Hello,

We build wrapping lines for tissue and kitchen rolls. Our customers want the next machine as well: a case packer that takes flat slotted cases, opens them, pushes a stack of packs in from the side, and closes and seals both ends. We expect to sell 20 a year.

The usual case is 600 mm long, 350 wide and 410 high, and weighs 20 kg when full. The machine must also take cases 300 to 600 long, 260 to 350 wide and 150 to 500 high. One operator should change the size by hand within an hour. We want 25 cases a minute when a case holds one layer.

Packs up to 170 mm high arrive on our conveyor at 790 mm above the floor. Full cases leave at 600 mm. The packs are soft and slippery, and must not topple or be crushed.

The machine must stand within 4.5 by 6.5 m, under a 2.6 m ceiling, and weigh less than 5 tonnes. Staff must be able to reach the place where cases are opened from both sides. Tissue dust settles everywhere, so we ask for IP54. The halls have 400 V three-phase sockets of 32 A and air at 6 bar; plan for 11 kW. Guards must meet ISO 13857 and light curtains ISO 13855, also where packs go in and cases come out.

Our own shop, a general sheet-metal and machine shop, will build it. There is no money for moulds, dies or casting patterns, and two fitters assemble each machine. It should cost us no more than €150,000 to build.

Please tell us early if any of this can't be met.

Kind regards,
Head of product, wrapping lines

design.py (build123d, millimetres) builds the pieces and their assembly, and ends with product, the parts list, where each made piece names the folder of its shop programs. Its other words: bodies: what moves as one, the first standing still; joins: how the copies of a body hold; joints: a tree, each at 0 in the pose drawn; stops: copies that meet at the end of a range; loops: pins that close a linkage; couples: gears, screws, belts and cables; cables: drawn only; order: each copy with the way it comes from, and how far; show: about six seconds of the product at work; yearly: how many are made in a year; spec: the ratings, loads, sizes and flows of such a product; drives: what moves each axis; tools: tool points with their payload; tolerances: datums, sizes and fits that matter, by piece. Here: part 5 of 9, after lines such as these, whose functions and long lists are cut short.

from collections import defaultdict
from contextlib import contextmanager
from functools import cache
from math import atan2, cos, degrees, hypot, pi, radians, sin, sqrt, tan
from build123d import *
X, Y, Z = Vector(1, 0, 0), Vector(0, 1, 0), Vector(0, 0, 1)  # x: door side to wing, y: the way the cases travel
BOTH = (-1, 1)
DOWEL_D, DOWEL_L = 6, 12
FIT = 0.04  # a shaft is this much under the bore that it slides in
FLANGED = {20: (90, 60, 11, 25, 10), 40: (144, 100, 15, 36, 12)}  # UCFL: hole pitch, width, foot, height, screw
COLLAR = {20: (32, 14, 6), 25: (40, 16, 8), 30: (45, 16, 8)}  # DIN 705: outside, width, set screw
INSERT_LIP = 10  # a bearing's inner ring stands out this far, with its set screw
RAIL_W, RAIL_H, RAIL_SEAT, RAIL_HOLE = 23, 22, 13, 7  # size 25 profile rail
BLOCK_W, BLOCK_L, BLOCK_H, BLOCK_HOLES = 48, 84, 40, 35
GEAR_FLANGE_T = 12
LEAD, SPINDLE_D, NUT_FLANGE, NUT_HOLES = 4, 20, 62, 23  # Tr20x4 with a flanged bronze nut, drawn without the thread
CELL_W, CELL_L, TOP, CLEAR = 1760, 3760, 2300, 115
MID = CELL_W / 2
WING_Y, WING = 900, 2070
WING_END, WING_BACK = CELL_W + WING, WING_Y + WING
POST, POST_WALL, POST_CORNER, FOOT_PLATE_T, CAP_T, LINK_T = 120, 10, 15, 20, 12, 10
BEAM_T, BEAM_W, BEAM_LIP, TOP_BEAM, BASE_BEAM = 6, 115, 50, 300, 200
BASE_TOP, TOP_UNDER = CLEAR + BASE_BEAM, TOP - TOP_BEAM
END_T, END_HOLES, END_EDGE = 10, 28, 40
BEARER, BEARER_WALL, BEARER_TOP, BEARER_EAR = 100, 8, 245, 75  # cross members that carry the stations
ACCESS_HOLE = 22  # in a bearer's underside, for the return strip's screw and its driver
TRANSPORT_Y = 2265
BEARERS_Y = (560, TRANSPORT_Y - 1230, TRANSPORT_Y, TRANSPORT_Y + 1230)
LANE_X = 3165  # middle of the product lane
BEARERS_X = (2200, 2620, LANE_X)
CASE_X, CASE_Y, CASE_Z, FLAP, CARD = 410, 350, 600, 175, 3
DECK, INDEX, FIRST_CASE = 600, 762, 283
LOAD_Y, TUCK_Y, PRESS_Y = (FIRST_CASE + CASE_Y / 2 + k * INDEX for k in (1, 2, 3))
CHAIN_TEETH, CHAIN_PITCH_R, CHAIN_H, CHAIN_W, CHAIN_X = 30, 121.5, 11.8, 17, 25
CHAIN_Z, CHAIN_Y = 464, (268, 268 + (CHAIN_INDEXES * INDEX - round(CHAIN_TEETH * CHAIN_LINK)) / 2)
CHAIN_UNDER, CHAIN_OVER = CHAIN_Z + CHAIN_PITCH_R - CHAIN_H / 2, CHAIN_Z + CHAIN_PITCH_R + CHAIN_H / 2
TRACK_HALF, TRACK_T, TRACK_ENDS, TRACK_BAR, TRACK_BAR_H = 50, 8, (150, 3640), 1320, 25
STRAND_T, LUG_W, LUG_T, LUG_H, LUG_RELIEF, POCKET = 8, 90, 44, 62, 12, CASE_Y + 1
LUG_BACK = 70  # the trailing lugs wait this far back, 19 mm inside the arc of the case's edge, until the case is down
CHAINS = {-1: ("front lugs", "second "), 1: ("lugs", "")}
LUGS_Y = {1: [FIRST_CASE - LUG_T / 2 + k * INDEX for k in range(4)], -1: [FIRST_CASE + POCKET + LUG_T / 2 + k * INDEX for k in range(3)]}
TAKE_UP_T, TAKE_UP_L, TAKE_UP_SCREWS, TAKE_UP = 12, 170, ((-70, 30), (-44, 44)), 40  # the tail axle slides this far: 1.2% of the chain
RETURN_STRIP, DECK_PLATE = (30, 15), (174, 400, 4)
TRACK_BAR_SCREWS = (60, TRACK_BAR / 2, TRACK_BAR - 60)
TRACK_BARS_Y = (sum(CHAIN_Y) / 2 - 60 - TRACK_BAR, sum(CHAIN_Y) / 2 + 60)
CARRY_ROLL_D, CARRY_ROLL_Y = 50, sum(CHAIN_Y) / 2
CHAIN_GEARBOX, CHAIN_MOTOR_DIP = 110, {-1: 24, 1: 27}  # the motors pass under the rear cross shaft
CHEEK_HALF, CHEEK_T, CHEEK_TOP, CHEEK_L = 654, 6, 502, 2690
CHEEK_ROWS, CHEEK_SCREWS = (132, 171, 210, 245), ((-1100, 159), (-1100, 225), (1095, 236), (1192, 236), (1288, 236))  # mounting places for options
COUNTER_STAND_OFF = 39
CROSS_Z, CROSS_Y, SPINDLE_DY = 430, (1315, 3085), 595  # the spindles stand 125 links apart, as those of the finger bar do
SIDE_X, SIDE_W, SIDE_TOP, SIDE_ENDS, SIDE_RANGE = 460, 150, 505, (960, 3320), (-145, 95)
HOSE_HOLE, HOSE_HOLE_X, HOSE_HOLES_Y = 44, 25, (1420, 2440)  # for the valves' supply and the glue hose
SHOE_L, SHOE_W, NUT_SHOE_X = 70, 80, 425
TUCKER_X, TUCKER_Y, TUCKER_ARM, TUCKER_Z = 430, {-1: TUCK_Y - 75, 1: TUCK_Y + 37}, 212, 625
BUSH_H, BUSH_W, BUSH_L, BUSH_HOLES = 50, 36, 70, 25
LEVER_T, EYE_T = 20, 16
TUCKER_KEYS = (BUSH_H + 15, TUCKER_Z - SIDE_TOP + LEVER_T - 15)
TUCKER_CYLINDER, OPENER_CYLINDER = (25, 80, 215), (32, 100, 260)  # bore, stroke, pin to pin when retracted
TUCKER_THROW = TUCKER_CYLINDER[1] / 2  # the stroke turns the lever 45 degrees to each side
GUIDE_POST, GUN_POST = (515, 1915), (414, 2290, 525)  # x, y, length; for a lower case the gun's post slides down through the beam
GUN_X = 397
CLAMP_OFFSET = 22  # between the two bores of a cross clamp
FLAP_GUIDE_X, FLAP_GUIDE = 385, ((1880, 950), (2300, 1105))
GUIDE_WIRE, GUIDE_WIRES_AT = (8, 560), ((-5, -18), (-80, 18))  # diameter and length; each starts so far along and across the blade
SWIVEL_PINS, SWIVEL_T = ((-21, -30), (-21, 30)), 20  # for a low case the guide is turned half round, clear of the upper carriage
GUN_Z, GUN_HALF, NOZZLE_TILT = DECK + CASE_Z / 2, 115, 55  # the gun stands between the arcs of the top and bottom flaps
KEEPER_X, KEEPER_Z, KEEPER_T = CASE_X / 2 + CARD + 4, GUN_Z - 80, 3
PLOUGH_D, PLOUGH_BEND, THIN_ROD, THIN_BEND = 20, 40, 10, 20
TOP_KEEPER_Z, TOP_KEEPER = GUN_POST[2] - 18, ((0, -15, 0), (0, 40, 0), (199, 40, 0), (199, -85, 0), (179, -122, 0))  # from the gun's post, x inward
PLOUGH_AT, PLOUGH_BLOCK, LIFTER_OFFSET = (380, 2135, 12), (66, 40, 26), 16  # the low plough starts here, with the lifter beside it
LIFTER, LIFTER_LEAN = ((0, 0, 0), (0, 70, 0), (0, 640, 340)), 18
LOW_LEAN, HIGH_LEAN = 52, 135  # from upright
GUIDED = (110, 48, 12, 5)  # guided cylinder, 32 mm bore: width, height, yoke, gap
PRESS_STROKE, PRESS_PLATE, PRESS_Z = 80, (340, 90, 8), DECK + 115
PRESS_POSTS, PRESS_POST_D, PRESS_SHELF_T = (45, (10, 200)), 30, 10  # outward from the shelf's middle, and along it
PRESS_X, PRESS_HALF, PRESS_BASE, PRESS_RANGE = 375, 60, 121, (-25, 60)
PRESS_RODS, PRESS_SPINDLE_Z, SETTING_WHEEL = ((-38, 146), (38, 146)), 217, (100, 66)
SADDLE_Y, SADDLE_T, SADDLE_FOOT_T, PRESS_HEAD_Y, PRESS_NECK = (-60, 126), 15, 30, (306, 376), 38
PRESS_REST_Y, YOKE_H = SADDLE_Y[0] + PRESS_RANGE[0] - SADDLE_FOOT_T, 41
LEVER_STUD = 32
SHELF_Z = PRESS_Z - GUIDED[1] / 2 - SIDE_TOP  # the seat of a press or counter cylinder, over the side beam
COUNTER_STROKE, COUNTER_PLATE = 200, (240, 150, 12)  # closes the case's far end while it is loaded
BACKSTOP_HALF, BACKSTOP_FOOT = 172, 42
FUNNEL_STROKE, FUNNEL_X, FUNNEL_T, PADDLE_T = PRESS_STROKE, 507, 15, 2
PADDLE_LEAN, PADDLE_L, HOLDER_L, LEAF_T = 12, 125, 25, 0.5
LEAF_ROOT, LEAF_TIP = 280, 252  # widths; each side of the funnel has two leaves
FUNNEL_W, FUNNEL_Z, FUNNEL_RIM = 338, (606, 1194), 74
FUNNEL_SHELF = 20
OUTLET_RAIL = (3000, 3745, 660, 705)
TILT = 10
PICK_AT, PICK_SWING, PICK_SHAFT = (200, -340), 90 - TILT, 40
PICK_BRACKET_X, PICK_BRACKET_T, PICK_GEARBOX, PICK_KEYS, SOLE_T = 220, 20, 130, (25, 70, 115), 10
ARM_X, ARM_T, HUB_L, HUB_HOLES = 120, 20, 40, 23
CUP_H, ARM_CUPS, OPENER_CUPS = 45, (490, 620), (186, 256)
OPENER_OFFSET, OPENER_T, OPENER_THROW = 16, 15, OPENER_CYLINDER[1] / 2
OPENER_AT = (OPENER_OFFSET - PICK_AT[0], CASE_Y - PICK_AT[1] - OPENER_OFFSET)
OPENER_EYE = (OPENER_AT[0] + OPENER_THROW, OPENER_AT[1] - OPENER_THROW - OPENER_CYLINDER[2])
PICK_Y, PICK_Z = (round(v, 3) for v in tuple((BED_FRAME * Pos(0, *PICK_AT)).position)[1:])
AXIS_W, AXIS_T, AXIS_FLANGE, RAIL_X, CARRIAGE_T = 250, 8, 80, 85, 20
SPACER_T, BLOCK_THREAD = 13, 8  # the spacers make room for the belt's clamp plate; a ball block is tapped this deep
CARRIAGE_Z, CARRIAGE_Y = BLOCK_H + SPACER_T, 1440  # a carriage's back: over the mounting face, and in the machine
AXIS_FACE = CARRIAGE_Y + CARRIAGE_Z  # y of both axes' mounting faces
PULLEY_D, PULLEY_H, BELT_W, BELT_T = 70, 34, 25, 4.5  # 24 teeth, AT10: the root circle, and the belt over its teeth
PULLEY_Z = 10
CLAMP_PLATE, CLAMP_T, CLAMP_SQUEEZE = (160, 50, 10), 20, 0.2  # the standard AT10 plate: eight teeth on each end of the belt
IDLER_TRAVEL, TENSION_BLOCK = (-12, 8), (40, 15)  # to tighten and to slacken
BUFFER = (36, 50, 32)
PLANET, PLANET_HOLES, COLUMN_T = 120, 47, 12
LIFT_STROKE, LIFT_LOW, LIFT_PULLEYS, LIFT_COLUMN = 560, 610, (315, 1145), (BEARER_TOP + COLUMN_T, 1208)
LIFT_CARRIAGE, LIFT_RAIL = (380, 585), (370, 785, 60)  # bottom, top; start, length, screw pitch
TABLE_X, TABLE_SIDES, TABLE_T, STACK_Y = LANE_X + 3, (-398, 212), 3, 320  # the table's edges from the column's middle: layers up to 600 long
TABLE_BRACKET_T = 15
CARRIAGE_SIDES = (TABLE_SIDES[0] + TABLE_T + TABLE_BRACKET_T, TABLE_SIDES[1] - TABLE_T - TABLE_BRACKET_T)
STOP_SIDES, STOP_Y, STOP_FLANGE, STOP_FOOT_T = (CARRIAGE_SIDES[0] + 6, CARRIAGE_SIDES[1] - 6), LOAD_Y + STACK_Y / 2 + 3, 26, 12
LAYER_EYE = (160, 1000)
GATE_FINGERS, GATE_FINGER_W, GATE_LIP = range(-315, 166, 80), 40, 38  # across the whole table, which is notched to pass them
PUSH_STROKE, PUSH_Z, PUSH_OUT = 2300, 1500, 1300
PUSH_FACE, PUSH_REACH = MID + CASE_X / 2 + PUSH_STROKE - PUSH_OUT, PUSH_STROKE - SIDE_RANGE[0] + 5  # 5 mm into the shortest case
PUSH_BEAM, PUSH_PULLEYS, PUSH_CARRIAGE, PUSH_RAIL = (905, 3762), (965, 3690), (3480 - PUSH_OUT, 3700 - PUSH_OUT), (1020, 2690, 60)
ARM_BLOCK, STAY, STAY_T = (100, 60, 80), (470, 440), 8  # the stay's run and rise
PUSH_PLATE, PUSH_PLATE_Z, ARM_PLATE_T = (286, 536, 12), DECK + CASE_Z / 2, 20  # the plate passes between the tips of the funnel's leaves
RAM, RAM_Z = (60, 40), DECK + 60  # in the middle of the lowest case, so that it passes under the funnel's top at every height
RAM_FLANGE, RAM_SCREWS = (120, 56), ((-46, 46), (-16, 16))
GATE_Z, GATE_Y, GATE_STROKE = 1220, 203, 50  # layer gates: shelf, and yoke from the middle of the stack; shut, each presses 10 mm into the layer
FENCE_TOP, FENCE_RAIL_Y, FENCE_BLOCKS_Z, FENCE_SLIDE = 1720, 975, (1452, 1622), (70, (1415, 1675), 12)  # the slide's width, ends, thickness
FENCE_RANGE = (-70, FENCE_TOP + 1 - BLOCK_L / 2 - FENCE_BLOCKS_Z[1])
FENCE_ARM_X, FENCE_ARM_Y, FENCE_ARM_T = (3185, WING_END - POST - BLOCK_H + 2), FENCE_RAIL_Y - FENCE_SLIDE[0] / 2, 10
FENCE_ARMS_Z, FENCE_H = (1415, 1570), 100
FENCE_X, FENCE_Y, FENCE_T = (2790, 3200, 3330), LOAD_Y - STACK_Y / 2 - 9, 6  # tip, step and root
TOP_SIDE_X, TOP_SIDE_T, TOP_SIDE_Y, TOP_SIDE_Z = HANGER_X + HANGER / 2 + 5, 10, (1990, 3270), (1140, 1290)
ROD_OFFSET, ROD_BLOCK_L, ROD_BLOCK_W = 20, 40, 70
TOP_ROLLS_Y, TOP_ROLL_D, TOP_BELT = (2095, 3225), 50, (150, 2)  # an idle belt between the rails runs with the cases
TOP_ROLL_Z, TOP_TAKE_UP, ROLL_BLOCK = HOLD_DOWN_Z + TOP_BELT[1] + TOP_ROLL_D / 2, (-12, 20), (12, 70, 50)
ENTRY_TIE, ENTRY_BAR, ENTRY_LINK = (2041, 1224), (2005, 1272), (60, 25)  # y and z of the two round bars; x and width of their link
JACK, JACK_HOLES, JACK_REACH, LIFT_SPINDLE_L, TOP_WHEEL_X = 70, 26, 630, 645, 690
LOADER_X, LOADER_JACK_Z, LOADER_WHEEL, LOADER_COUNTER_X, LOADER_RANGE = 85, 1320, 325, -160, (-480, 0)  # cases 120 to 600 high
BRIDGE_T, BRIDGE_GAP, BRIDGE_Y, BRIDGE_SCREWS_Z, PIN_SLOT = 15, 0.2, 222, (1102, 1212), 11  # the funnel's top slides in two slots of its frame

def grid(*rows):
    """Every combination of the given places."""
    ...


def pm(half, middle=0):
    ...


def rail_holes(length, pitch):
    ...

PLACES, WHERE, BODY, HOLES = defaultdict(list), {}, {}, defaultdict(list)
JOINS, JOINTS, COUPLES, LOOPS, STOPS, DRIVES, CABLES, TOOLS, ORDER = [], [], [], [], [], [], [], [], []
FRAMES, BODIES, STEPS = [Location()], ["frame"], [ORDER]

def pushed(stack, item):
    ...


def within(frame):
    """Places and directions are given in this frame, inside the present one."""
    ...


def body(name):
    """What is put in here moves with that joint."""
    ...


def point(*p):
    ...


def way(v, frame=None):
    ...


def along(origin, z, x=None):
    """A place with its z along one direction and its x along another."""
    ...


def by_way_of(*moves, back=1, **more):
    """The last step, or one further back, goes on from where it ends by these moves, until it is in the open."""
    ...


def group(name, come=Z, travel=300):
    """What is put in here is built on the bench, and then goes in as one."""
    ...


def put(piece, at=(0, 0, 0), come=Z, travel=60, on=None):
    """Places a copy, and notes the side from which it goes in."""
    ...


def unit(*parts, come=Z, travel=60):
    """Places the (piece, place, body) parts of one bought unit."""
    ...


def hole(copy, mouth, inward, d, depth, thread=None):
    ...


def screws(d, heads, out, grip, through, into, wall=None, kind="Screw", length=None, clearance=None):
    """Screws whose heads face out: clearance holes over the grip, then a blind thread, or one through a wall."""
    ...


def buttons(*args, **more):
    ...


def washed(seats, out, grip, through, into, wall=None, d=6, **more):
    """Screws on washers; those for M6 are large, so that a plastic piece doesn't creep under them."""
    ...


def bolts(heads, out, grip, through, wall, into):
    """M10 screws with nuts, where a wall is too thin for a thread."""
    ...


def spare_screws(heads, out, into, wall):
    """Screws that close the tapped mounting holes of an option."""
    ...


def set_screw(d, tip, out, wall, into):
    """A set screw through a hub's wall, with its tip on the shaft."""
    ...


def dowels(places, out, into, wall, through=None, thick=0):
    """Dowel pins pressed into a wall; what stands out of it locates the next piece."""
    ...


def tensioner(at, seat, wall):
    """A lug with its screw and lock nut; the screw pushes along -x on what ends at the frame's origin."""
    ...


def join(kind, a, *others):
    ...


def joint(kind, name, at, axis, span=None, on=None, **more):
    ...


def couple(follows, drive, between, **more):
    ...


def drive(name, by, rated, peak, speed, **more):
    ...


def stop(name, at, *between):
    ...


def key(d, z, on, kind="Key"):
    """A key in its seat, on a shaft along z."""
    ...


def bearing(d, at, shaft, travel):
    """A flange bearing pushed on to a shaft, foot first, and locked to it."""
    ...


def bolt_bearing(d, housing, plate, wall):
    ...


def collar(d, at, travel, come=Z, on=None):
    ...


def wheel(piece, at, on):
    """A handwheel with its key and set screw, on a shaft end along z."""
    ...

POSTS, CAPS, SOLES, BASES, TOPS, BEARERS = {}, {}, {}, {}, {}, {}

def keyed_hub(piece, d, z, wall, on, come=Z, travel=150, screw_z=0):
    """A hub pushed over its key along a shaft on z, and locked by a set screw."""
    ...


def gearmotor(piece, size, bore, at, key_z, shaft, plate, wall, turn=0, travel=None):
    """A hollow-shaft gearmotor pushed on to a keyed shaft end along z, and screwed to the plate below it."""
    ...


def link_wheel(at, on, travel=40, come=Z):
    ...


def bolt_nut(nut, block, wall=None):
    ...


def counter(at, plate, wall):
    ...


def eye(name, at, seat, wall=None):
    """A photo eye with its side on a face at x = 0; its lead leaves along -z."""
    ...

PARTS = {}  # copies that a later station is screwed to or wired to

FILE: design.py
def chain_track():
    tail = along((0, CHAIN_Y[0], CHAIN_Z), X, Y)
    heads = {side: along((0, CHAIN_Y[1], CHAIN_Z), X * side, Y) for side in BOTH}
    roll = Vector(0, CARRY_ROLL_Y, CHAIN_UNDER - CARRY_ROLL_D / 2)
    for side, (name, word) in CHAINS.items():
        joint("slide", name, (side * CHAIN_X, LOAD_Y, CHAIN_OVER), Y, (-LUG_BACK if side > 0 else 0, INDEX))
        for hinge, at in (("carry roller", roll), ("chain tail", tail.position), ("chain head", heads[side].position)):
            joint("hinge", word + hinge, at + X * (side * CHAIN_X), X)
    strip = put("Return strip", (0, 0, BEARER_TOP))
    for y in BEARERS_Y:
        hole(BEARERS[y], Vector(0, y, BEARER_TOP - BEARER), Z, ACCESS_HOLE, BEARER_WALL)
        screws(8, [(0, y, BEARER_TOP - BEARER_WALL)], -Z, BEARER_WALL, BEARERS[y], strip, RETURN_STRIP[1])
        by_way_of(Z * -BEARER)
    with group("chain track", travel=400):
        near = put("Near track plate", (-TRACK_HALF, 0, 0))
        bars = [put("Track bar", (0, y, CHAIN_UNDER - 0.2), X) for y in TRACK_BARS_Y]
        axle, *rollers = unit(("Carry axle", along(roll, X)),
            *[("Carry roller", along(roll, X * side), word + "carry roller") for side, (_, word) in CHAINS.items()], come=X)
        tail_shaft, idlers, wheels, chains = put("Chain tail shaft", tail, X), {}, {}, {}
        for side, (_, word) in CHAINS.items():
            idlers[side] = put("Idler sprocket", tail * Pos(0, 0, side * CHAIN_X), X, 120, word + "chain tail")
            with group(word + "chain head", X, 220), within(heads[side]):
                put("Chain drive shaft", on=word + "chain head")
                wheels[side] = keyed_hub("Sprocket", 30, CHAIN_X, 17, word + "chain head", -Z, 60, 12)
        far = put("Far track plate", (TRACK_HALF, 0, 0), X, 160)
        for side, plate in zip(BOTH, (near, far)):
            x = side * (TRACK_HALF + TRACK_T)
            for bar, start in zip(bars, TRACK_BARS_Y):
                buttons(6, grid(x, [start + y for y in TRACK_BAR_SCREWS], CHAIN_UNDER - 12.7), X * side, TRACK_T, plate, bar)
            screws(8, [(x, roll.Y, roll.Z)], X * side, TRACK_T, plate, axle)
            with within(along((x, CHAIN_Y[0], CHAIN_Z), X * side, Y)):
                seat = put("Bearing plate", travel=70)
                screws(8, grid(*TAKE_UP_SCREWS, TAKE_UP_T), Z, TAKE_UP_T, seat, plate, TRACK_T)
                screws(12, [(0, 0, TAKE_UP_T)], Z, TAKE_UP_T, seat, tail_shaft)
                tensioner(Pos(TAKE_UP_L / 2, 0, 0), plate, TRACK_T)
        for side, (name, _) in CHAINS.items():
            chains[side] = unit(("Lug chain", tail * Pos(0, 0, side * CHAIN_X)),
                ("Attachment links" if side > 0 else "Front attachment links", (side * CHAIN_X, 0, CHAIN_OVER), name), come="wound")
        for side, (name, _) in CHAINS.items():
            for y in LUGS_Y[side]:
                lug = put("Lug", along((0, y, CHAIN_OVER + STRAND_T), Z, X * side), on=name)
                washed(grid(side * CHAIN_X, pm(LUG_T / 4, y), CHAIN_OVER + STRAND_T + LUG_H), Z, LUG_H, lug, chains[side][1], STRAND_T, length=70)
    for side, plate in zip(BOTH, (near, far)):
        for y in BEARERS_Y[:3]:
            screws(8, grid(side * (TRACK_HALF + 45), pm(28, y), BEARER_TOP + TRACK_T), Z, TRACK_T, plate, BEARERS[y], BEARER_WALL)
        screws(8, [(side * (TRACK_HALF + 45), BEARERS_Y[3] + 28, BEARER_TOP + TRACK_T)], Z, TRACK_T, plate, BEARERS[BEARERS_Y[3]], BEARER_WALL)
        with within(along((side * (TRACK_HALF + TRACK_T), LOAD_Y, DECK - 0.5), Z, X * side)):
            screws(6, grid(DECK_PLATE[2], (-170, 0, 170), -60), X, DECK_PLATE[2], put("Deck plate", come=X), plate, TRACK_T)
    for (side, (name, word)), plate, roller in zip(CHAINS.items(), (near, far), rollers):
        motor = gearmotor("Chain gearmotor", CHAIN_GEARBOX, 30, heads[side] * Pos(0, 0, TRACK_HALF + TRACK_T), 140 - TRACK_HALF - TRACK_T, word + "chain head",
            plate, TRACK_T, 90 + side * CHAIN_MOTOR_DIP[side])
        chain, links = chains[side]
        couple(word + "carry roller", name, (roller, links), belt=chain)
        couple(word + "chain head", word + "carry roller", (wheels[side], roller), belt=chain)
        couple(word + "chain tail", word + "chain head", (idlers[side], wheels[side]), belt=chain)
        drive(name, motor, 600, 1500, 1300)  # 8 N m x 10 x 0.95 on a pitch radius of 121.5 mm give 625 N
        PARTS[word + "chain motor"] = motor[0]


def side_beams():
    sides = {-1: "near side", 1: "far side"}
    spindles = {1: "width wheel", -1: "second width spindle"}
    shoes, nuts, rods, shafts, stops = defaultdict(list), {}, {}, [], {}
    for end, y in zip(BOTH, CROSS_Y):
        shafts.append(put("Transport cross shaft", along((0, y, CROSS_Z), X), -X, 720))
        for side, name in sides.items():
            if end > 0:
                stops[side, 0] = collar(30, along((side * (SIDE_X + SIDE_RANGE[0] - SHOE_L / 2 - COLLAR[30][1]), y, CROSS_Z), X * side, Y), 420)
            shoes[side].append(put("Slide shoe", (side * SIDE_X, y, CROSS_Z), X * side, 260, name))
            if end > 0:
                stops[side, 1] = collar(30, along((side * (SIDE_X + SIDE_RANGE[1] + SHOE_L / 2), y, CROSS_Z), X * side, Y), 90)
    for end, spindle in spindles.items():
        y = TRANSPORT_Y + end * SPINDLE_DY
        joint("hinge", spindle, (0, y, CROSS_Z), X)
        rods[end], nuts[-1, end], nuts[1, end] = unit(("Width spindle" if end > 0 else "Second width spindle", along((0, y, CROSS_Z), -X, Z), spindle),
                                                     *[("Left width nut" if side > 0 else "Width nut", along((side * (NUT_SHOE_X - 20), y, CROSS_Z), -X * side, Y), name) for side,
                                                         name in sides.items()], come=-X, travel=1700)
        for side, name in sides.items():
            shoes[side].append(put("Nut shoe", (side * NUT_SHOE_X, y, CROSS_Z), X * side, 370, name))
            by_way_of(Z * 300)
            bolt_nut(nuts[side, end], shoes[side][-1])
    for side, name in sides.items():
        x = side * (CHEEK_HALF + CHEEK_T)
        cheek = put("Transport cheek", Pos(side * CHEEK_HALF, TRANSPORT_Y, BEARER_TOP) * Rot(0, 0, 90 + 90 * side), X * side, 90)
        by_way_of(Z * 100, **({"aside": {rod: [40, 0, 0] for rod in rods.values()}} if side < 0 else {}))
        for y in BEARERS_Y[1:]:
            screws(8, grid(side * (CHEEK_HALF - 45), pm(28, y), BEARER_TOP + CHEEK_T), Z, CHEEK_T, cheek, BEARERS[y], BEARER_WALL)
        for end, shaft, y in zip(BOTH, shafts, CROSS_Y):
            screws(12, [(x, y, CROSS_Z)], X * side, CHEEK_T, cheek, shaft)
            bolt_bearing(20, bearing(20, along((x, TRANSPORT_Y + end * SPINDLE_DY, CROSS_Z), X * side, Y), spindles[end], 110), cheek, CHEEK_T)
            by_way_of(Z * 200, back=4)
        joint("slide", name, (side * SIDE_X, CROSS_Y[1], CROSS_Z), X * side, SIDE_RANGE)
        for k in (0, 1):
            stop(name, SIDE_RANGE[k], shoes[side][1], stops[side, k])
        with body(name), group(name, travel=60), within(Pos(0, 0, SIDE_TOP)):
            beam = put("Near side beam" if side < 0 else "Far side beam", (side * SIDE_X, 0, 0))
            for end in BOTH:
                tucker_seats(side, end, beam)
        for block in shoes[side]:
            screws(8, grid(WHERE[block].position.X - MID, pm(27, WHERE[block].position.Y), SIDE_TOP), Z, BEAM_T, beam, block)
        join("snap", beam, *[put("Hose grommet", (side * (SIDE_X + HOSE_HOLE_X), y, SIDE_TOP), travel=20, on=name) for y in HOSE_HOLES_Y])
        PARTS[name], PARTS[name + " cheek"] = beam, cheek
    links = [link_wheel(along((CHEEK_HALF + 50, TRANSPORT_Y + end * SPINDLE_DY, CROSS_Z), X, Z), spindles[end]) for end in BOTH]
    by_way_of(Z * 200, back=2)
    chain = put("Link chain", along((CHEEK_HALF + 65, TRANSPORT_Y - SPINDLE_DY, CROSS_Z), X, Y), "wound")
    cheek = PARTS["near side cheek"]
    with within(along((-CHEEK_HALF - CHEEK_T, TRANSPORT_Y + SPINDLE_DY, CROSS_Z), Z, -X)):
        holder = put("Counter holder")
        buttons(5, grid(3, pm(12), 60), X, 3, holder, cheek, CHEEK_T)
        counter(along((COUNTER_STAND_OFF, 0, 0), X, Y), holder, 3)
    spare_screws([(-CHEEK_HALF - CHEEK_T, TRANSPORT_Y + y, BEARER_TOP + z) for y, z in CHEEK_SCREWS], -X, cheek, CHEEK_T)
    wheel("Handwheel", along((-CHEEK_HALF - 76, TRANSPORT_Y + SPINDLE_DY, CROSS_Z), -X, Z), "width wheel")
    couple("width wheel", "near side", (rods[1], nuts[-1, 1]), ratio=360 / LEAD, unit=True)
    couple("far side", "width wheel", (nuts[1, 1], rods[1]), ratio=LEAD / 360, unit=True, left=True)
    couple("second width spindle", "width wheel", links, belt=chain)


def eye_screw(at, out, into, wall=None, piece="Eye screw", thread=8):
    hole(into, Vector(at), -out, thread, wall or 1.4 * thread + 2.5, "through" if wall else "blind")
    return put(piece, along(at, out), out, 50, BODY[into])


def air_cylinder(name, kind, size, rear, front, out, lever, travel):
    """A cylinder between a fixed eye and a lever's pin; it drives the lever's hinge."""
    rear, front = Vector(rear), Vector(front)
    forward, middle = (front - rear).normalized(), out * (EYE_T / 2)
    joint("hinge", f"{name} barrel", rear + middle, out)
    joint("slide", f"{name} rod", rear + middle + forward * 80, forward, travel, f"{name} barrel")
    LOOPS.append({"between": [f"{name} rod", BODY[lever]], "at": point(front + middle), "axis": way(out)})
    return unit((f"{kind} barrel", along(rear, out, forward), f"{name} barrel"), (f"{kind} rod", along(front, out, forward), f"{name} rod"), come=out,
        travel=20)


def stand_rod(foot, piece, x, y, d, beam, out):
    block = put(foot, (x, y, 0))
    screws(6, grid(x, pm(BUSH_HOLES, y), BUSH_H), Z, BUSH_H, block, beam, BEAM_T)
    put(piece, (x, y, 0))
    tip = (d - FIT) / 2
    with within(Pos(x, y, BUSH_H / 2)):
        set_screw(8, out * tip, out, BUSH_W / 2 - tip, block)


def cross_clamp(at):
    """A clamp, locked on an upright rod."""
    with within(at):
        clamp = put("Cross clamp", travel=300)
        set_screw(8, (0, FIT / 2 - 10, 0), -Y, 10 + FIT / 2, clamp)
    return clamp


def lock_arm(clamp):
    """Locks what lies in a cross clamp's level bore."""
    with pushed(FRAMES, WHERE[clamp]):
        set_screw(8, (0, CLAMP_OFFSET + 10 - FIT / 2, 0), Y, 10 + FIT / 2, clamp)


def guided(name, size, stroke, shelf, wall, tool, tool_at, tool_wall, force, speed, travel=70):
    """A guided cylinder with its tool, on a shelf; the frame's origin lies under the yoke's face."""
    width, height, yoke, gap = GUIDED
    joint("slide", name, (0, 0, height / 2), X, (0, stroke))
    with group(name, travel=travel):
        parts = unit((f"{size} guided cylinder", (0, 0, 0)), (f"{size} guided yoke", (0, 0, 0), name))
        plate = put(tool, tool_at, X, on=name)
        if tool == "Counter plate":
            washed(grid(tool_wall, pm(width / 2 + 13), height / 2), X, tool_wall, plate, parts[1], yoke, kind="Button screw", length=20)
        elif tool_wall < 6:
            buttons(6, grid(tool_wall, pm(22) + pm(width / 2 + 13), height / 2), X, tool_wall, plate, parts[1], yoke)
        else:
            screws(6, grid(-yoke, pm(width / 2 + 13), height / 2), -X, yoke, parts[1], plate, tool_wall)
    screws(6, grid((-yoke - gap - 16, -yoke - gap - stroke - 20), pm(20), height), Z, height, parts[0], shelf, wall)
    drive(name, parts, force, 480, speed)
    PARTS[name] = parts[0]
    return plate


def tucker_pins(side, end):
    """A tucker's pivot, its lever's pin and its cylinder's fixed eye, on top of the side beam."""
    pivot = Vector(side * TUCKER_X, TUCKER_Y[end], 0)
    pin = pivot + Vector(side, -end, 0) * TUCKER_THROW
    return pivot, pin, pin + Y * (end * (TUCKER_CYLINDER[2] + TUCKER_CYLINDER[1]))


def tucker_seats(side, end, beam):
    """What is screwed to a side beam from below, while it is on the bench."""
    pivot, _, eye = tucker_pins(side, end)
    buttons(6, grid(pivot.X, pm(BUSH_HOLES, pivot.Y), -BEAM_T), -Z, BEAM_T, beam, put("Bush block", pivot))
    PARTS["cylinder post", side, end] = put("Cylinder post", eye)
    screws(10, [eye - Z * BEAM_T], -Z, BEAM_T, beam, PARTS["cylinder post", side, end])


def tucker(side, end):
    name = f"{'near' if side < 0 else 'far'} {'rear' if end < 0 else 'front'} tucker"
    (pivot, pin, eye), axis, top = tucker_pins(side, end), Z * (side * end), Z * (BUSH_H + LEVER_T)
    joint("hinge", name, pivot + Z * (BUSH_H / 2), axis, (0, 90))
    hubs = []
    with body(name):
        put("Tucker shaft", along(pivot, Z, Y * end), travel=90)
        collar(20, along(pivot - Z * (BEAM_T + 0.2), -Z, Y * end), 20)
        for piece, z, key_z in zip(("Tucker lever", "Tucker arm"), (BUSH_H, TUCKER_Z - SIDE_TOP), TUCKER_KEYS):
            with within(along(pivot, Z, Y * end)):
                key(20, key_z, name)
            with within(along(pivot + Z * (z + LEVER_T / 2), axis, Y * end)):
                if piece == "Tucker lever":
                    hubs.append(put(piece, come=axis, travel=140))
                else:
                    with group(name, axis, 40):
                        hubs.append(put(piece))
                        finger = put("Tucker finger", along(X * TUCKER_ARM + axis * (LEVER_T / 2), axis, -Y), axis)
                        screws(6, [X * TUCKER_ARM - axis * (LEVER_T / 2)], -axis, LEVER_T, hubs[-1], finger)
                set_screw(8, (0, 10 - FIT / 2, 0), Y, 12 + FIT / 2, hubs[-1])
    parts = air_cylinder(name, "Tucker", TUCKER_CYLINDER, eye + top, pin + top, Z, hubs[0], (-TUCKER_CYLINDER[1], 0))
    eye_screw(eye + top, Z, PARTS["cylinder post", side, end])
    eye_screw(pin + top, Z, hubs[0], LEVER_T)
    drive(name, parts, 8, 9.8, 300)
    PARTS[name] = parts[0]


def flap_guide(beam):
    """The slanting blade on the door side, which turns on its post."""
    x, y = -GUIDE_POST[0], GUIDE_POST[1]
    stand_rod("Rod foot", "Long rod", x, y, 20, beam, -X)
    (y0, z0), (y1, z1) = FLAP_GUIDE
    z, rise = round(z0 + (z1 - z0) * (y + CLAMP_OFFSET - y0) / (y1 - y0)) - SIDE_TOP, Vector(0, y1 - y0, z1 - z0).normalized()
    with group("swivel rest", travel=320), within(Pos(x, y, z - 18)):
        rest, pins = put("Swivel rest"), []
        for at in SWIVEL_PINS:
            hole(rest, Vector(at), -Z, DOWEL_D, SWIVEL_T)
            pins.append(put(f"Dowel {DOWEL_D}x{DOWEL_L}", (*at, 4 - DOWEL_L), travel=20))
        join("press", rest, *pins)
    set_screw(8, (x + 10 - FIT / 2, y, z - 18 - SWIVEL_T / 2), X, 10 + FIT / 2, rest)
    with body("flap guide") as name, within(Pos(x, y, z)):
        clamp = put("Cross clamp", travel=300)
        hole(clamp, Y * -20, Y, 8, 10 + FIT / 2 + 8 / 3, "through")
        knob = put("Clamp knob", along((0, FIT / 2 - 10, 0), -Y), -Y, 20)
    joint("hinge", name, (x, y, z), -Z, (0, 180), holds_by=[knob, "Long rod-1"])
    collar(20, along((x, y, z + 18.3), Z, -X), 280)
    for end, pin in zip((180, 0), pins):
        stop(name, end, clamp, pin)
    with body(name):
        with group(name, X, 80):
            arm, blade = put("Keeper arm", along((-FLAP_GUIDE_X - 2, y + CLAMP_OFFSET, z), -X)), put("Flap guide", (-FLAP_GUIDE_X, 0, -SIDE_TOP), X)
            start = Vector(-FLAP_GUIDE_X - 2 - GUIDE_WIRE[0] / 2, y0, z0 - SIDE_TOP)
            join("weld", blade, arm, *[put("Guide wire", along(start + rise * a + X.cross(rise) * b, rise), -X, 160) for a, b in GUIDE_WIRES_AT])
        lock_arm(clamp)


def low_ploughs(side, word, beam):
    (x, y, z), (width, length, height) = PLOUGH_AT, PLOUGH_BLOCK
    at = along((side * x, y + 5 + length / 2, 0), Z, X * side)
    with group(f"{word} low plough", travel=80):
        block = put("Plough block", at)
        put("Low plough", Pos(side * x, y, z) * Rot(0, -side * LOW_LEAN, 0), Y, 50)
        put("Flap lifter", Pos(side * (x + LIFTER_OFFSET), y, z) * Rot(0, -side * LIFTER_LEAN, 0), Y, 50)
        with within(at):
            for offset in (0, LIFTER_OFFSET):
                set_screw(6, (offset, 0, z + THIN_ROD / 2), Z, height - z - THIN_ROD / 2, block)
    with within(at):
        screws(6, grid(width - 22, pm(10), height), Z, height, block, beam, BEAM_T)


def clamp_lever(tip, out, wall, into, up=Z):
    hole(into, Vector(tip) + out * wall[1], -out, 8, wall[1] - wall[0], "through")
    return put("Clamp lever", along(tip, out, up), out, LEVER_STUD + 2, BODY[into])


def press(side, name, beam):
    """A press on its slide, with setting wheel and clamp lever."""
    out, slide, spindle = X * side, f"{name} slide", f"{name} wheel"
    with group(f"{name} shelf", travel=60), within(Pos(side * PRESS_X, PRESS_Y, 0)):
        under, face, axis = PRESS_BASE - PRESS_SHELF_T, SADDLE_Y[1] + SADDLE_FOOT_T, Z * PRESS_SPINDLE_Z
        shelf = put("Press shelf")
        posts = [put("Press post", (side * PRESS_POSTS[0], y, 0), -Z) for y in PRESS_POSTS[1]]
        join("weld", shelf, *posts)
        rest = put("Rod yoke", (0, PRESS_REST_Y, PRESS_BASE))
        screws(6, grid(pm(15), PRESS_REST_Y + SADDLE_FOOT_T / 2, PRESS_BASE + YOKE_H), Z, YOKE_H, rest, shelf, PRESS_SHELF_T)
        for x, z in PRESS_RODS:
            put("Short rod", along((x, PRESS_REST_Y, z), Y), Y, 40)
        joint("hinge", spindle, axis + Y * (sum(PRESS_HEAD_Y) / 2), Y)
        with body(slide), group(slide, Y, 450):
            saddle, shoe, lug = put("Press saddle"), put("Rod yoke", along((0, SADDLE_Y[0], SHELF_Z - SADDLE_T), -Z, -X), -Z), put("Saddle lug", come=Y)
            screws(6, grid(pm(15), SADDLE_Y[0] + SADDLE_FOOT_T / 2, SHELF_Z - SADDLE_T - YOKE_H), -Z, YOKE_H, shoe, saddle, SADDLE_T)
            washed(grid(pm(45), face, SHELF_Z - SADDLE_T / 2), Y, SADDLE_FOOT_T, lug, saddle)
            rod, nut = unit(("Press spindle", along(axis, Y), spindle), ("Spindle nut", along(axis + Y * face, Y)), come=Y)
            bolt_nut(nut, lug)
        ring = collar(20, along((x, face + PRESS_RANGE[1], z), Y, X), 170)
        with within(along(axis + Y * (PRESS_HEAD_Y[0] - 0.2), -Y, Z)):
            hub = put("Setting wheel", come=-Z, travel=170, on=spindle)
            set_screw(6, (SPINDLE_D / 2 - FIT / 2, 0, 20), X, 10 + FIT / 2, hub)
        head = put("Press head", come=Y, travel=100)
        screws(8, grid(0, pm(20, sum(PRESS_HEAD_Y) / 2), under), -Z, PRESS_SHELF_T, shelf, head)
        for way_out in BOTH:
            set_screw(8, (way_out * (x + 10 - FIT / 2), sum(PRESS_HEAD_Y) / 2, z), X * way_out, PRESS_HALF - x - 10 + FIT / 2, head)
        collar(20, along(axis + Y * PRESS_HEAD_Y[1], Y, Z), 30, on=spindle)
        clamp_lever(axis + Y * (sum(PRESS_HEAD_Y) / 2) + out * (10 - FIT / 2), out, (-2, PRESS_NECK - 10 + FIT / 2), head)
        joint("slide", slide, (x, SADDLE_Y[1], z), Y, PRESS_RANGE, holds_by=[rod, nut])
        couple(spindle, slide, (rod, nut), ratio=-360 / LEAD, unit=True)
        stop(slide, PRESS_RANGE[0], shoe, rest)
        stop(slide, PRESS_RANGE[1], lug, ring)
    for post, y in zip(posts, PRESS_POSTS[1]):
        screws(10, [(side * (PRESS_X + PRESS_POSTS[0]), PRESS_Y + y, -BEAM_T)], -Z, BEAM_T, beam, post)
    plate_at = Pos(PRESS_PLATE[2] * (side > 0), 0, GUIDED[1] / 2) * Rot(0, 0, 180 * (side > 0))
    with body(slide), within(along((side * (CASE_X / 2 + PRESS_STROKE + PRESS_PLATE[2]), PRESS_Y, SHELF_Z), Z, -out)):
        guided(name, "Long", PRESS_STROKE, saddle, SADDLE_T, "Press plate", plate_at, PRESS_PLATE[2], 400, 300, 120)

def closing_tools(side):
    name, word = ("near side", "Near") if side < 0 else ("far side", "Far")
    beam, inward = PARTS[name], -X * side
    with body(name):
        press(side, f"{word.lower()} press", beam)
        x, y = side * GUN_POST[0], GUN_POST[1]
        stand_rod("Rod foot", "Short rod", x, y, 20, beam, inward)
        low_ploughs(side, word, beam)
        for end in BOTH:
            tucker(side, end)
        if side < 0:
            flap_guide(beam)
        at = Vector(side * KEEPER_X, y + CLAMP_OFFSET, KEEPER_Z - SIDE_TOP)
        low_clamp, clamp = cross_clamp(Pos(x, y, at.Z)), cross_clamp(Pos(x, y, GUN_Z - SIDE_TOP) * Rot(0, 0, 180))
        PARTS[name + " gun"] = put("Glue gun", along((side * GUN_X, y - CLAMP_OFFSET, GUN_Z - SIDE_TOP), inward, Z), inward, 80)
        lock_arm(clamp)
        with group(f"{name} keeper", inward, 60):
            join("weld", put("Keeper arm", along(at, -inward)), put("Flap keeper", along(at, Z * side, -inward), inward))
        lock_arm(low_clamp)
        put("Top keeper", along((x, y, TOP_KEEPER_Z), -Z * side, inward), Y, 30)
        by_way_of(Z * 50)
        set_screw(6, (x, y, TOP_KEEPER_Z + THIN_ROD / 2), Z, GUN_POST[2] - TOP_KEEPER_Z - THIN_ROD / 2, f"Short rod-{len(PLACES['Short rod'])}")
        rail = put("Outlet rail" if side < 0 else "Far outlet rail", (side * (CASE_X / 2 + 3), 0, 0))
        screws(6, grid((side * (SIDE_X - 54), side * (SIDE_X - 26)), pm(60, OUTLET_RAIL[0] + 85), 4), Z, 4, rail, beam, BEAM_T)
        if side < 0:
            backstop = put("Backstop", (-CASE_X / 2 - FLAP - 3, LOAD_Y, 0))
            washed(grid(-SIDE_X + 25, pm(BACKSTOP_HALF - BACKSTOP_FOOT / 2, LOAD_Y), 3), Z, 3, backstop, beam, BEAM_T)
            with within(Pos(-CASE_X / 2 - COUNTER_STROKE - COUNTER_PLATE[2], LOAD_Y, 0)):
                bracket = put("Counter bracket", (-2, 0, 0))
                screws(8, grid((-80, -40), pm(30), PRESS_SHELF_T), Z, PRESS_SHELF_T, bracket, beam, BEAM_T)
                with within(Pos(0, 0, SHELF_Z)):
                    guided("counter plate", "Counter", COUNTER_STROKE, bracket, PRESS_SHELF_T, "Counter plate", (0, 0, GUIDED[1] / 2), COUNTER_PLATE[2], 400, 500)


def funnel():
    with body("far side"), within(Pos(FUNNEL_X + FUNNEL_T, LOAD_Y, 0)):
        shelf = put("Funnel shelf", (0, 0, SIDE_TOP))
        screws(8, grid((-105, -8), (-35, -5), SIDE_TOP - BEAM_T), -Z, BEAM_T, PARTS["far side"], shelf, FUNNEL_SHELF)
        with within(Pos(0, 0, SIDE_TOP + FUNNEL_SHELF) * Rot(0, 0, 180)):
            rim = guided("funnel", "Long", FUNNEL_STROKE, shelf, FUNNEL_SHELF, "Funnel frame", (0, 0, -SIDE_TOP - FUNNEL_SHELF), FUNNEL_T, 250, 400)
        middle, high = sum(FUNNEL_Z) / 2, (FUNNEL_Z[1] - FUNNEL_Z[0]) / 2
        top = joint("slide", "funnel top", (-FUNNEL_T / 2, -BRIDGE_Y, BRIDGE_SCREWS_Z[1]), Z, LOADER_RANGE, "funnel")
        bridge = PARTS[top] = put("Funnel bridge", (BRIDGE_GAP, 0, 0), X, on=top)
        for y, z in grid(-BRIDGE_Y, BRIDGE_SCREWS_Z) + [(BRIDGE_Y, BRIDGE_SCREWS_Z[1])]:
            eye_screw((BRIDGE_GAP, y, z), -X, bridge, BRIDGE_T)
        for up, reach, z in grid([Z, -Z], high, middle) + grid([Y, -Y], FUNNEL_W / 2, pm(LEAF_ROOT / 2 + 2, middle)):
            seat, x, wall = (bridge, BRIDGE_GAP, BRIDGE_T) if up == Z else (rim, -FUNNEL_T, FUNNEL_T)
            with body(BODY[seat]), within(along(Vector(x, 0, z) + up * reach, up, X)):
                with group(f"funnel leaf {len(PLACES['Funnel leaf']) + 1}", -X, 140):
                    holder = put("Leaf holder")
                    join("weld", holder, put("Funnel leaf", Pos(-HOLDER_L, 0, 0) * Rot(0, -PADDLE_LEAN, 0), -Z))
                buttons(5, grid(-PADDLE_T, pm(125), 22), -X, PADDLE_T, holder, seat, wall, length=8)
        with within(along((0, 0, FUNNEL_Z[0]), -Z, -X)):
            buttons(5, grid(-PADDLE_T, pm(100), 20), -X, PADDLE_T, put("Funnel apron", come=-X, travel=12, on="funnel"), rim, FUNNEL_T, length=8)
            by_way_of(Z * -60, X * -140, back=2)


def cups(points, into):
    for p in points:
        hole(into, Vector(p), Y, 8, 14.5, "blind")
        put("Suction cup", along(p, -Y), -Y, 20)


def pick_arm(side, hub):
    name, out = "near opener" if side < 0 else "far opener", X * side
    outer, front = side * (ARM_X + ARM_T), CUP_H - PICK_AT[0]
    arm = put("Pick arm", (min(outer, side * ARM_X), 0, 0), out, 350)
    screws(8, grid(outer, pm(HUB_HOLES + 4), pm(HUB_HOLES + 4)), out, ARM_T, arm, hub)
    cups(grid(side * (ARM_X + ARM_T / 2), front, ARM_CUPS), arm)
    pivot = Vector(outer, *OPENER_AT)
    joint("hinge", name, pivot + out * 8, X, (0, 90))
    with body(name), group(name, out, 40):
        wing = put("Opener", pivot + X * (1 if side > 0 else -1 - OPENER_T))
        join("press", wing, put("Opener bush", along(pivot, out), -out, 30))
        cups([pivot + out * (1 + OPENER_T / 2) + Vector(0, CUP_H - OPENER_OFFSET, z) for z in OPENER_CUPS], wing)
    eye_screw(pivot, out, arm, ARM_T, "Opener screw", 10)
    eye, pin = Vector(outer, *OPENER_EYE), pivot + Vector(0, OPENER_THROW, -OPENER_THROW) + out * (1 + OPENER_T)
    put("Eye spacer", along(eye, out), out)
    parts = air_cylinder(name, "Opener", OPENER_CYLINDER, eye + out * (1 + OPENER_T), pin, out, wing, (0, OPENER_CYLINDER[1]))
    eye_screw(eye, out, arm, ARM_T, "Long eye screw")
    eye_screw(pin, out, wing, OPENER_T)
    drive(name, parts, 15, 22, 250)
    PARTS[name], PARTS[name + " arm"] = parts[0], arm


def erector():
    level, brackets, feet = Pos(MID, PICK_Y, PICK_Z), {}, {}
    with within(level), group("erector", travel=10):
        joint("hinge", "pick arm", (0, 0, 0), -X, (0, PICK_SWING))
        with within(Rot(-TILT, 0, 0)), body("pick arm"):
            with within(along((0, 0, 0), X, Y)):
                put("Pick shaft")
                hubs = [keyed_hub("Arm hub", PICK_SHAFT, side * (ARM_X - HUB_L / 2), 18, "pick arm", Z * side, 330) for side in BOTH]
            for side, hub in zip(BOTH, hubs):
                pick_arm(side, hub)
            TOOLS.append({"on": PARTS["far opener arm"], "at": point(ARM_X + ARM_T / 2, -PICK_AT[0], ARM_CUPS[1]), "payload_kg": 2})
        for side in BOTH:
            with within(along((side * PICK_BRACKET_X, 0, 0), -X * side, Y)):
                housing, ring = unit(("Housing 40", (0, 0, 0)), ("Ring 40", (0, 0, 0), "pick arm"), come=-Z, travel=240)
                set_screw(6, (0, PICK_SHAFT / 2 - FIT / 2, FLANGED[40][3] + INSERT_LIP / 2), Y, 7 + FIT / 2, ring)
            with group(f"pick bracket {side + 2}", X * side, 300):
                brackets[side] = put("Pick bracket", (side * (PICK_BRACKET_X + PICK_BRACKET_T / 2), 0, 0))
                feet[side] = put("Bracket foot", (side * (PICK_BRACKET_X + PICK_BRACKET_T / 2), -PICK_Y, BASE_TOP - PICK_Z), -Z)
                join("weld", brackets[side], feet[side])
            bolt_bearing(40, housing, brackets[side], PICK_BRACKET_T)
    by_way_of(Y * 160, Z * 330, Y * 400)
    for side, foot in feet.items():
        x = pm(28, MID + side * (PICK_BRACKET_X + PICK_BRACKET_T / 2))
        dowels(grid(x, 63, BASE_TOP), Z, BASES["cell", 0], BEAM_T, foot, SOLE_T)
        bolts(grid(x, (42, 84), BASE_TOP + SOLE_T), Z, SOLE_T, foot, BEAM_T, BASES["cell", 0])
        by_way_of(Z * -60, Y * -POST)
    with within(level):
        motor = gearmotor("Pick gearmotor", PICK_GEARBOX, PICK_SHAFT, Rot(-TILT, 0, 0) * along((PICK_BRACKET_X + PICK_BRACKET_T, 0, 0), X, Y),
            PICK_KEYS, "pick arm", brackets[1], PICK_BRACKET_T, TILT - 90)
    by_way_of(Y * 300, back=3)
    by_way_of(X * 160, Z * 30, Y * 300, back=2)
    drive("pick arm", motor, 140, 340, 180, brake=True)
    PARTS["pick motor"] = motor[0]


def belt_axis(name, turn, beam, pulleys, rail_sizes, ends, stroke, clamp_y, force, speed, out=0, **more):
    """Rails, pulleys, belt and carriage on a channel's face; the gearmotor is at the upper end of y."""
    start, length, pitch = rail_sizes
    run, middle = PULLEY_D / 2 + BELT_T, PULLEY_Z + PULLEY_H / 2
    joint("slide", name, (0, sum(ends) / 2, BLOCK_H), Y * (1 if stroke > 0 else -1), (-out, abs(stroke) - out), **more)
    blocks, block_y, holes_y = [], (ends[0] + BLOCK_L / 2 + 3, ends[1] - BLOCK_L / 2 - 3), [start + y for y in rail_holes(length, pitch)]
    # The first rail lies against a row of dowels, and the carriage lines the second up with it.
    dowels(grid(-RAIL_X + (RAIL_W + DOWEL_D) / 2, holes_y[::11], 0), Z, beam, AXIS_T)
    for x in pm(RAIL_X):
        guide = put(f"{name.capitalize()} rail", (x, start, 0))
        screws(6, grid(x, holes_y, RAIL_SEAT), Z, RAIL_SEAT, (), beam, AXIS_T)
        for y in block_y[::-1]:
            blocks.append(put("Rail block", (x, y, 0), -Y, y - start + BLOCK_L / 2 + 2, name))
            by_way_of(Z * 50, Y * 100)
        for y in (start - BUFFER[1] / 2 - 1, start + length + BUFFER[1] / 2 + 1):
            screws(8, grid(x, pm(12, y), BUFFER[2]), Z, BUFFER[2], put("Buffer", (x, y, 0)), beam, AXIS_T)
    with within(Pos(0, pulleys[1], 0)):
        head = joint("hinge", f"{name} pulley", (0, 0, middle), Z)
        # 10 N m x 5 x 0.9 on a pitch radius of 38.2 mm give 1,180 N; 5,000 rpm give 4 m/s, at half that force.
        motor = unit(("Axis motor", Pos(0, 0, -AXIS_T) * Rot(0, 0, turn)), ("Axis motor shaft", (0, 0, -AXIS_T), head), come=-Z, travel=120)
        screws(8, grid(pm(PLANET_HOLES), pm(PLANET_HOLES), -AXIS_T - GEAR_FLANGE_T), -Z, GEAR_FLANGE_T, motor[0], beam, AXIS_T)
        key(25, middle, head)
    tail = joint("hinge", f"{name} idler", (0, pulleys[0], middle), Z)
    with group(f"{name} belt", travel=85):
        driver = put("Drive pulley", (0, pulleys[1], PULLEY_Z), on=head)
        stud, idler = unit(("Idler stud", (0, pulleys[0], 0)), ("Idler pulley", (0, pulleys[0], PULLEY_Z), tail))
        belt = put(f"{name.capitalize()} belt", along((0, pulleys[0], 0), Z, Y), "wound")
        clamp, jaw = put("Belt clamp", (run, clamp_y, 0), X, on=name), put("Clamp plate", (PULLEY_D / 2 + CLAMP_SQUEEZE, clamp_y, middle), on=name)
        grip = CLAMP_PLATE[2] + BELT_T - CLAMP_SQUEEZE
        screws(6, grid(run - grip, pm(55, clamp_y), pm(17, middle)), -X, grip, jaw, clamp, CLAMP_T)
    set_screw(8, (0, pulleys[1] - 12.5 + FIT / 2, middle), -Y, PULLEY_D / 2 - 12.5 + FIT / 2, driver)
    by_way_of(Y * -20, Z * 60)
    slider = put("Tension block", along((0, pulleys[0], -AXIS_T), -Z), -Z)
    by_way_of(Y * 100)
    screws(12, [(0, pulleys[0], -AXIS_T - TENSION_BLOCK[1])], -Z, AXIS_T + TENSION_BLOCK[1], slider, stud)
    by_way_of(Y * 100)
    tensioner(along((0, pulleys[0] + TENSION_BLOCK[0] / 2, -AXIS_T), -Z, Y), beam, AXIS_T)
    spacers = []
    for block in blocks:
        with pushed(FRAMES, WHERE[block]):
            spacers.append(put("Block spacer", (0, 0, BLOCK_H), on=name))
    carriage, face = put(f"{name.capitalize()} carriage", (0, 0, CARRIAGE_Z), on=name), CARRIAGE_Z + CARRIAGE_T
    for block, spacer in zip(blocks, spacers):
        with pushed(FRAMES, WHERE[block]):
            screws(6, grid(pm(BLOCK_HOLES / 2), pm(BLOCK_HOLES / 2), face), Z, CARRIAGE_T + SPACER_T, (carriage, spacer), block, BLOCK_THREAD)
    screws(8, grid(run + CLAMP_T / 2, (clamp_y - 28, clamp_y, clamp_y + 28), face), Z, CARRIAGE_T, carriage, clamp, length=40)
    couple(head, name, (driver, clamp), belt=belt)
    couple(tail, head, (idler, driver), belt=belt)
    drive(name, motor, *force, speed, brake=True)
    PARTS[name + " motor"] = motor[0]
    return carriage


def lift():
    with group("dead plate", travel=500):
        trough = put("Dead plate", (0, LOAD_Y, LIFT_LOW))
        stands = [put("Dead plate stand", (x, LOAD_Y, BEARER_TOP), -Z) for x in BEARERS_X[:2]]
        join("weld", trough, *stands)
    for x, stand in zip(BEARERS_X, stands):
        screws(8, grid(x - 15, pm(110, LOAD_Y), BEARER_TOP + BEAM_T), Z, BEAM_T, stand, BEARERS[x], BEARER_WALL)
        by_way_of(Z * 100)
    with group("lift", travel=400):
        with within(along((TABLE_X, AXIS_FACE, 0), -Y, X)):
            column = put("Lift column")
        foot, cap = put("Column plate", (TABLE_X, AXIS_FACE, BEARER_TOP), -Z), put("Column plate", (TABLE_X, AXIS_FACE, LIFT_COLUMN[1]))
        join("weld", column, foot, cap)
    screws(8, grid(pm(28, LANE_X), (AXIS_FACE - 48, AXIS_FACE + AXIS_FLANGE + 48), LIFT_COLUMN[0]), Z, COLUMN_T, foot, BEARERS[LANE_X], BEARER_WALL)
    by_way_of(Z * 100)
    with within(along((TABLE_X, AXIS_FACE, 0), -Y, X)):
        carriage = belt_axis("lift", 180, column, LIFT_PULLEYS, LIFT_RAIL, LIFT_CARRIAGE, LIFT_STROKE, 450, (1150, 2200), 1200)
    with within(Pos(TABLE_X, STOP_Y, BEARER_TOP)):
        with group("pack stop", -Y, 100):
            back, sole = put("Pack stop"), put("Pack stop foot", come=-Z)
            join("weld", back, sole)
            eye("layer eye", along((LAYER_EYE[0], TABLE_T, LAYER_EYE[1] - BEARER_TOP), Z, Y), back, TABLE_T)
        screws(8, grid(pm(28, LANE_X - TABLE_X), (-65, -22), STOP_FOOT_T), Z, STOP_FOOT_T, sole, BEARERS[LANE_X], BEARER_WALL)
    with body("lift"), within(Pos(TABLE_X, 0, 0)):
        brackets = []
        for side, edge in zip(BOTH, CARRIAGE_SIDES):
            x = edge + side * TABLE_BRACKET_T
            brackets.append(put("Table bracket", (min(x, edge), CARRIAGE_Y, LIFT_CARRIAGE[0]), X * side))
            screws(8, grid(x, CARRIAGE_Y - CARRIAGE_T / 2, pm(80, sum(LIFT_CARRIAGE) / 2)), X * side, TABLE_BRACKET_T, brackets[-1], carriage, length=30)
        table = put("Lift table", (0, LOAD_Y, LIFT_LOW))
        for side, edge, bracket in zip(BOTH, TABLE_SIDES, brackets):
            buttons(6, grid(edge, pm(130, LOAD_Y), LIFT_LOW - 32), X * side, TABLE_T, table, bracket, TABLE_BRACKET_T)
        TOOLS.append({"on": table, "at": point(0, LOAD_Y, LIFT_LOW), "payload_kg": 20})
    with within(Pos(CELL_W, WING_Y, GATE_Z)):
        bar = PARTS["wing cross bar"] = put("Wing cross bar", come=-Y, travel=120)
        for x, k in ((POST - 30, 0), (WING - POST + 30, 1)):
            screws(8, [(x, -BEAM_T, -32)], -Y, BEAM_T, bar, POSTS["wing", k], POST_WALL)
        spare_screws(grid(range(1265, 1796, 265), -BEAM_T, -32), -Y, bar, BEAM_T)
    for name, side, shelf, wall in (("front gate", -1, bar, BEAM_T), ("rear gate", 1, cap, COLUMN_T)):
        with within(along((TABLE_X, LOAD_Y + side * GATE_Y, GATE_Z), Z, -Y * side)):
            guided(name, "Short", GATE_STROKE, shelf, wall, "Layer gate", (0, 0 if side > 0 else -GATE_FINGERS[0] - GATE_FINGERS[-1], 0), TABLE_T, 400, 300)
            by_way_of(Z * 100, back=2)


def pusher():
    with group("pusher beam", -Y, 150), within(along((0, AXIS_FACE, PUSH_Z), -Y, -Z)):
        beam = PARTS["pusher beam"] = put("Pusher beam")
        carriage = belt_axis("pusher", 0, beam, PUSH_PULLEYS, PUSH_RAIL, PUSH_CARRIAGE, -PUSH_REACH, PUSH_CARRIAGE[0] + 80, (590, 1600), 4000, PUSH_OUT,
            after={"near side": SIDE_RANGE[0]})
    for x, top in ((CELL_W - BEAM_W, TOPS["cell", 1]), (WING_END - BEAM_W, TOPS["wing", 1])):
        hanger = put("Pusher hanger", (x, AXIS_FACE, PUSH_Z + AXIS_W / 2), -X)
        screws(8, grid((x - 80, x - 45), pm(13, AXIS_FACE + 50), PUSH_Z + AXIS_W / 2 + 10), Z, 10, hanger, beam, AXIS_T)
        held = [(hanger,), (hanger,)]
        if x < CELL_W:
            held[0] += (put("Pusher stay", (x, AXIS_FACE + 48, PUSH_Z + AXIS_W / 2), -Y),)
            screws(8, grid((x - STAY[0] - 70, x - STAY[0] - 30), AXIS_FACE + 48, PUSH_Z + AXIS_W / 2 + STAY_T), Z, STAY_T, held[0][1], beam, AXIS_T)
        for y, plates in zip(pm(45, AXIS_FACE + 93), held):
            grip = 10 + STAY_T * (len(plates) - 1)
            bolts(grid(x - grip, y, (TOP_UNDER + 100, TOP_UNDER + 190)), -X, grip, plates, BEAM_T, top)
            by_way_of(X * 120)
    with body("pusher"), within(Pos(PUSH_CARRIAGE[1], CARRIAGE_Y - CARRIAGE_T, PUSH_Z)):
        block = put("Arm block", come=-Y)
        screws(8, grid((-88, -42), -ARM_BLOCK[1], pm(26)), -Y, ARM_BLOCK[1], block, carriage, CARRIAGE_T, length=80)
    with body("pusher"), within(Pos(0, LOAD_Y, RAM_Z)):
        with group("ram", X, 60):
            x0, x1 = PUSH_FACE + PUSH_PLATE[2], PUSH_CARRIAGE[1]
            ram = put("Ram", (x0, 0, 0))
            flanges = put("Ram flange", (x0, 0, 0), -X), put("Ram flange", (x1 - END_T, 0, 0), X)
            join("weld", ram, *flanges)
            plate, arm = put("Pusher plate", (PUSH_FACE, 0, PUSH_PLATE_Z - RAM_Z), -X), put("Pusher arm", (x1, 0, 0), X)
            screws(8, grid(x0 + END_T, *RAM_SCREWS), X, END_T, flanges[0], plate, PUSH_PLATE[2])
            screws(8, grid(x1 - END_T, *RAM_SCREWS), -X, END_T, flanges[1], arm, ARM_PLATE_T)
        screws(8, grid(x1 + ARM_PLATE_T, CARRIAGE_Y - CARRIAGE_T / 2 - LOAD_Y, [PUSH_Z - RAM_Z + z for z in (-92, -30, 30, 92)]), X, ARM_PLATE_T, arm,
            carriage, length=40)
        screws(10, grid(x1 + ARM_PLATE_T, CARRIAGE_Y - CARRIAGE_T - ARM_BLOCK[1] + 16 - LOAD_Y, pm(24, PUSH_Z - RAM_Z)), X, ARM_PLATE_T, arm, block, length=35)
        TOOLS.append({"on": plate, "at": point(PUSH_FACE, 0, PUSH_PLATE_Z - RAM_Z), "payload_kg": 20})


def stack_fence():
    name, post, (_, length, pitch) = "stack fence", POSTS["wing", 1], LIFT_RAIL
    start, low = FENCE_TOP - length, FENCE_BLOCKS_Z[0] + FENCE_RANGE[0] - BLOCK_L / 2
    buffers = (((RAIL_W + BUFFER[0]) / 2 + 1, low - BUFFER[1] / 2), (0, FENCE_TOP + 1 + BUFFER[1] / 2))
    face, front = BLOCK_H + FENCE_SLIDE[2], FENCE_ARM_Y - FENCE_ARM_T
    with within(along((WING_END - POST, FENCE_RAIL_Y, 0), -X, -Y)):
        guide = put("Lift rail", (0, start, 0), -X, 70)
        screws(6, grid(0, [start + z for z in rail_holes(length, pitch)], RAIL_SEAT), Z, RAIL_SEAT, (), post, POST_WALL)
        by_way_of(Z * 15, X * -70)
        blocks = [put("Rail block", (0, z, 0), Y, start + length + BLOCK_L - z, name) for z in FENCE_BLOCKS_Z]
        for end, block, (x, z) in zip(FENCE_RANGE, blocks, buffers):
            buffer = put("Buffer", (x, z, 0))
            screws(8, grid(x, pm(12, z), BUFFER[2]), Z, BUFFER[2], buffer, post, POST_WALL, length=40)
            stop(name, end, block, buffer)
        slide = put("Fence slide", on=name)
        for block, z in zip(blocks, FENCE_BLOCKS_Z):
            screws(6, grid(pm(BLOCK_HOLES / 2), pm(BLOCK_HOLES / 2, z), face), Z, FENCE_SLIDE[2], slide, block, BLOCK_THREAD)
        lever = clamp_lever((0, sum(FENCE_BLOCKS_Z) / 2, RAIL_H), Z, (BLOCK_H - RAIL_H, face - RAIL_H), slide, -X)
        joint("slide", name, (0, sum(FENCE_BLOCKS_Z) / 2, BLOCK_H), Y, FENCE_RANGE, holds_by=[lever, guide])
    with body(name):
        for z in FENCE_ARMS_Z[::-1]:
            arm = put("Fence arm", (0, 0, z), -X)
            screws(6, grid(WING_END - POST - face + FENCE_SLIDE[2] / 2, front, (z + 12, z + FENCE_H - 12)), -Y, FENCE_ARM_T, arm, slide)
        screws(8, grid((FENCE_X[2] - 75, FENCE_X[2] - 20), front, z + FENCE_H / 2), -Y, FENCE_ARM_T, arm, put("Stack fence", (0, 0, z), -X, 200), FENCE_T)


def screw_jack(name, word, at, come, travel, keyway=Y, spindle="Jack spindle"):
    """A bevel screw jack without its nut; gives its housing and spindle."""
    with within(at):
        joint("hinge", f"{name} wheel", (-JACK / 2, 0, 0), -X)
        joint("hinge", f"{name} spindle", (0, 0, JACK / 2), Z)
        parts = unit(("Jack housing", (0, 0, 0)), (f"{word} jack input", along((0, 0, 0), -X, keyway), f"{name} wheel"),
            (spindle, (0, 0, 0), f"{name} spindle"), come=come, travel=travel)
    couple(f"{name} wheel", f"{name} spindle", parts[1:], ratio=1, unit=True)
    return parts[::2]


def jack_nut(name, spindle, at, come, travel, on):
    """The nut by which a jack's spindle moves the named slide."""
    nut = put("Jack nut", at, come, travel, on)
    couple(f"{name} spindle", name, (spindle, nut), ratio=360 / LEAD, unit=True)
    return nut


def rod_block_on(piece, at, plate, wall, come=Z, travel=60):
    with within(at):
        block = put(piece, come=come, travel=travel)
        seats = grid(2 * ROD_OFFSET, pm(24), ROD_BLOCK_L / 2)
        if piece == "Rod guide":
            washed(seats, X, 2 * ROD_OFFSET, block, plate, wall)
        else:
            screws(6, seats, X, 2 * ROD_OFFSET, block, plate, wall)
    return block


def lock_rod(block):
    with pushed(FRAMES, WHERE[block]):
        set_screw(8, (ROD_OFFSET + 10 - FIT / 2, 0, ROD_BLOCK_L / 2), X, ROD_OFFSET - 10 + FIT / 2, block)


def entry_bars():
    """The round cross member, and the curved guide that is linked to it."""
    (x, width), toward = ENTRY_LINK, Vector(0, *ENTRY_BAR) - Vector(0, *ENTRY_TIE)
    with group("entry bars", -Y, 80):
        link = put("Entry link", along((x, *ENTRY_TIE), X, toward))
        bars = put("Entry tie", along((0, *ENTRY_TIE), X), X, 560), put("Entry guide", (0, *ENTRY_BAR), X, 560)
        with pushed(FRAMES, WHERE[link]):
            for at, d in ((0, 25), (toward.length, 20)):
                set_screw(6, (at, -d / 2, width / 2), -Y, 21 - d / 2, link)
    return bars


def top_belt(sides, pulley):
    """The entry roller with its tensioners, the exit shaft's bearings, and the round bars."""
    entry = along((0, TOP_ROLLS_Y[0], TOP_ROLL_Z), X, Y)
    joint("hinge", "entry roller", entry.position, X)
    with group("entry roller", travel=100):
        axle, roller = put("Entry tie", entry), put("Entry roller", entry, X, 2 * TOP_SIDE_X, "entry roller")
    bars = entry_bars()
    for side, plate in sides.items():
        out, x = X * side, side * (TOP_SIDE_X + TOP_SIDE_T)
        bolt_bearing(20, bearing(20, along((x, TOP_ROLLS_Y[1], TOP_ROLL_Z), out, Z), "exit shaft", 45), plate, TOP_SIDE_T)
        for bar, at, d in zip(bars, (ENTRY_TIE, ENTRY_BAR), (10, 8) if side < 0 else (10,)):
            screws(d, [(x, *at)], out, TOP_SIDE_T, plate, bar)
        with within(along((x, TOP_ROLLS_Y[0], TOP_ROLL_Z), out, Y)):
            screws(10, [Z * ROLL_BLOCK[0]], Z, ROLL_BLOCK[0] + TOP_SIDE_T, put("Roller block"), axle)
            tensioner(Pos(ROLL_BLOCK[1] / 2, 0, 0), plate, TOP_SIDE_T)
    couple("exit shaft", "entry roller", (pulley, roller), belt=put("Top belt", entry, "wound"))
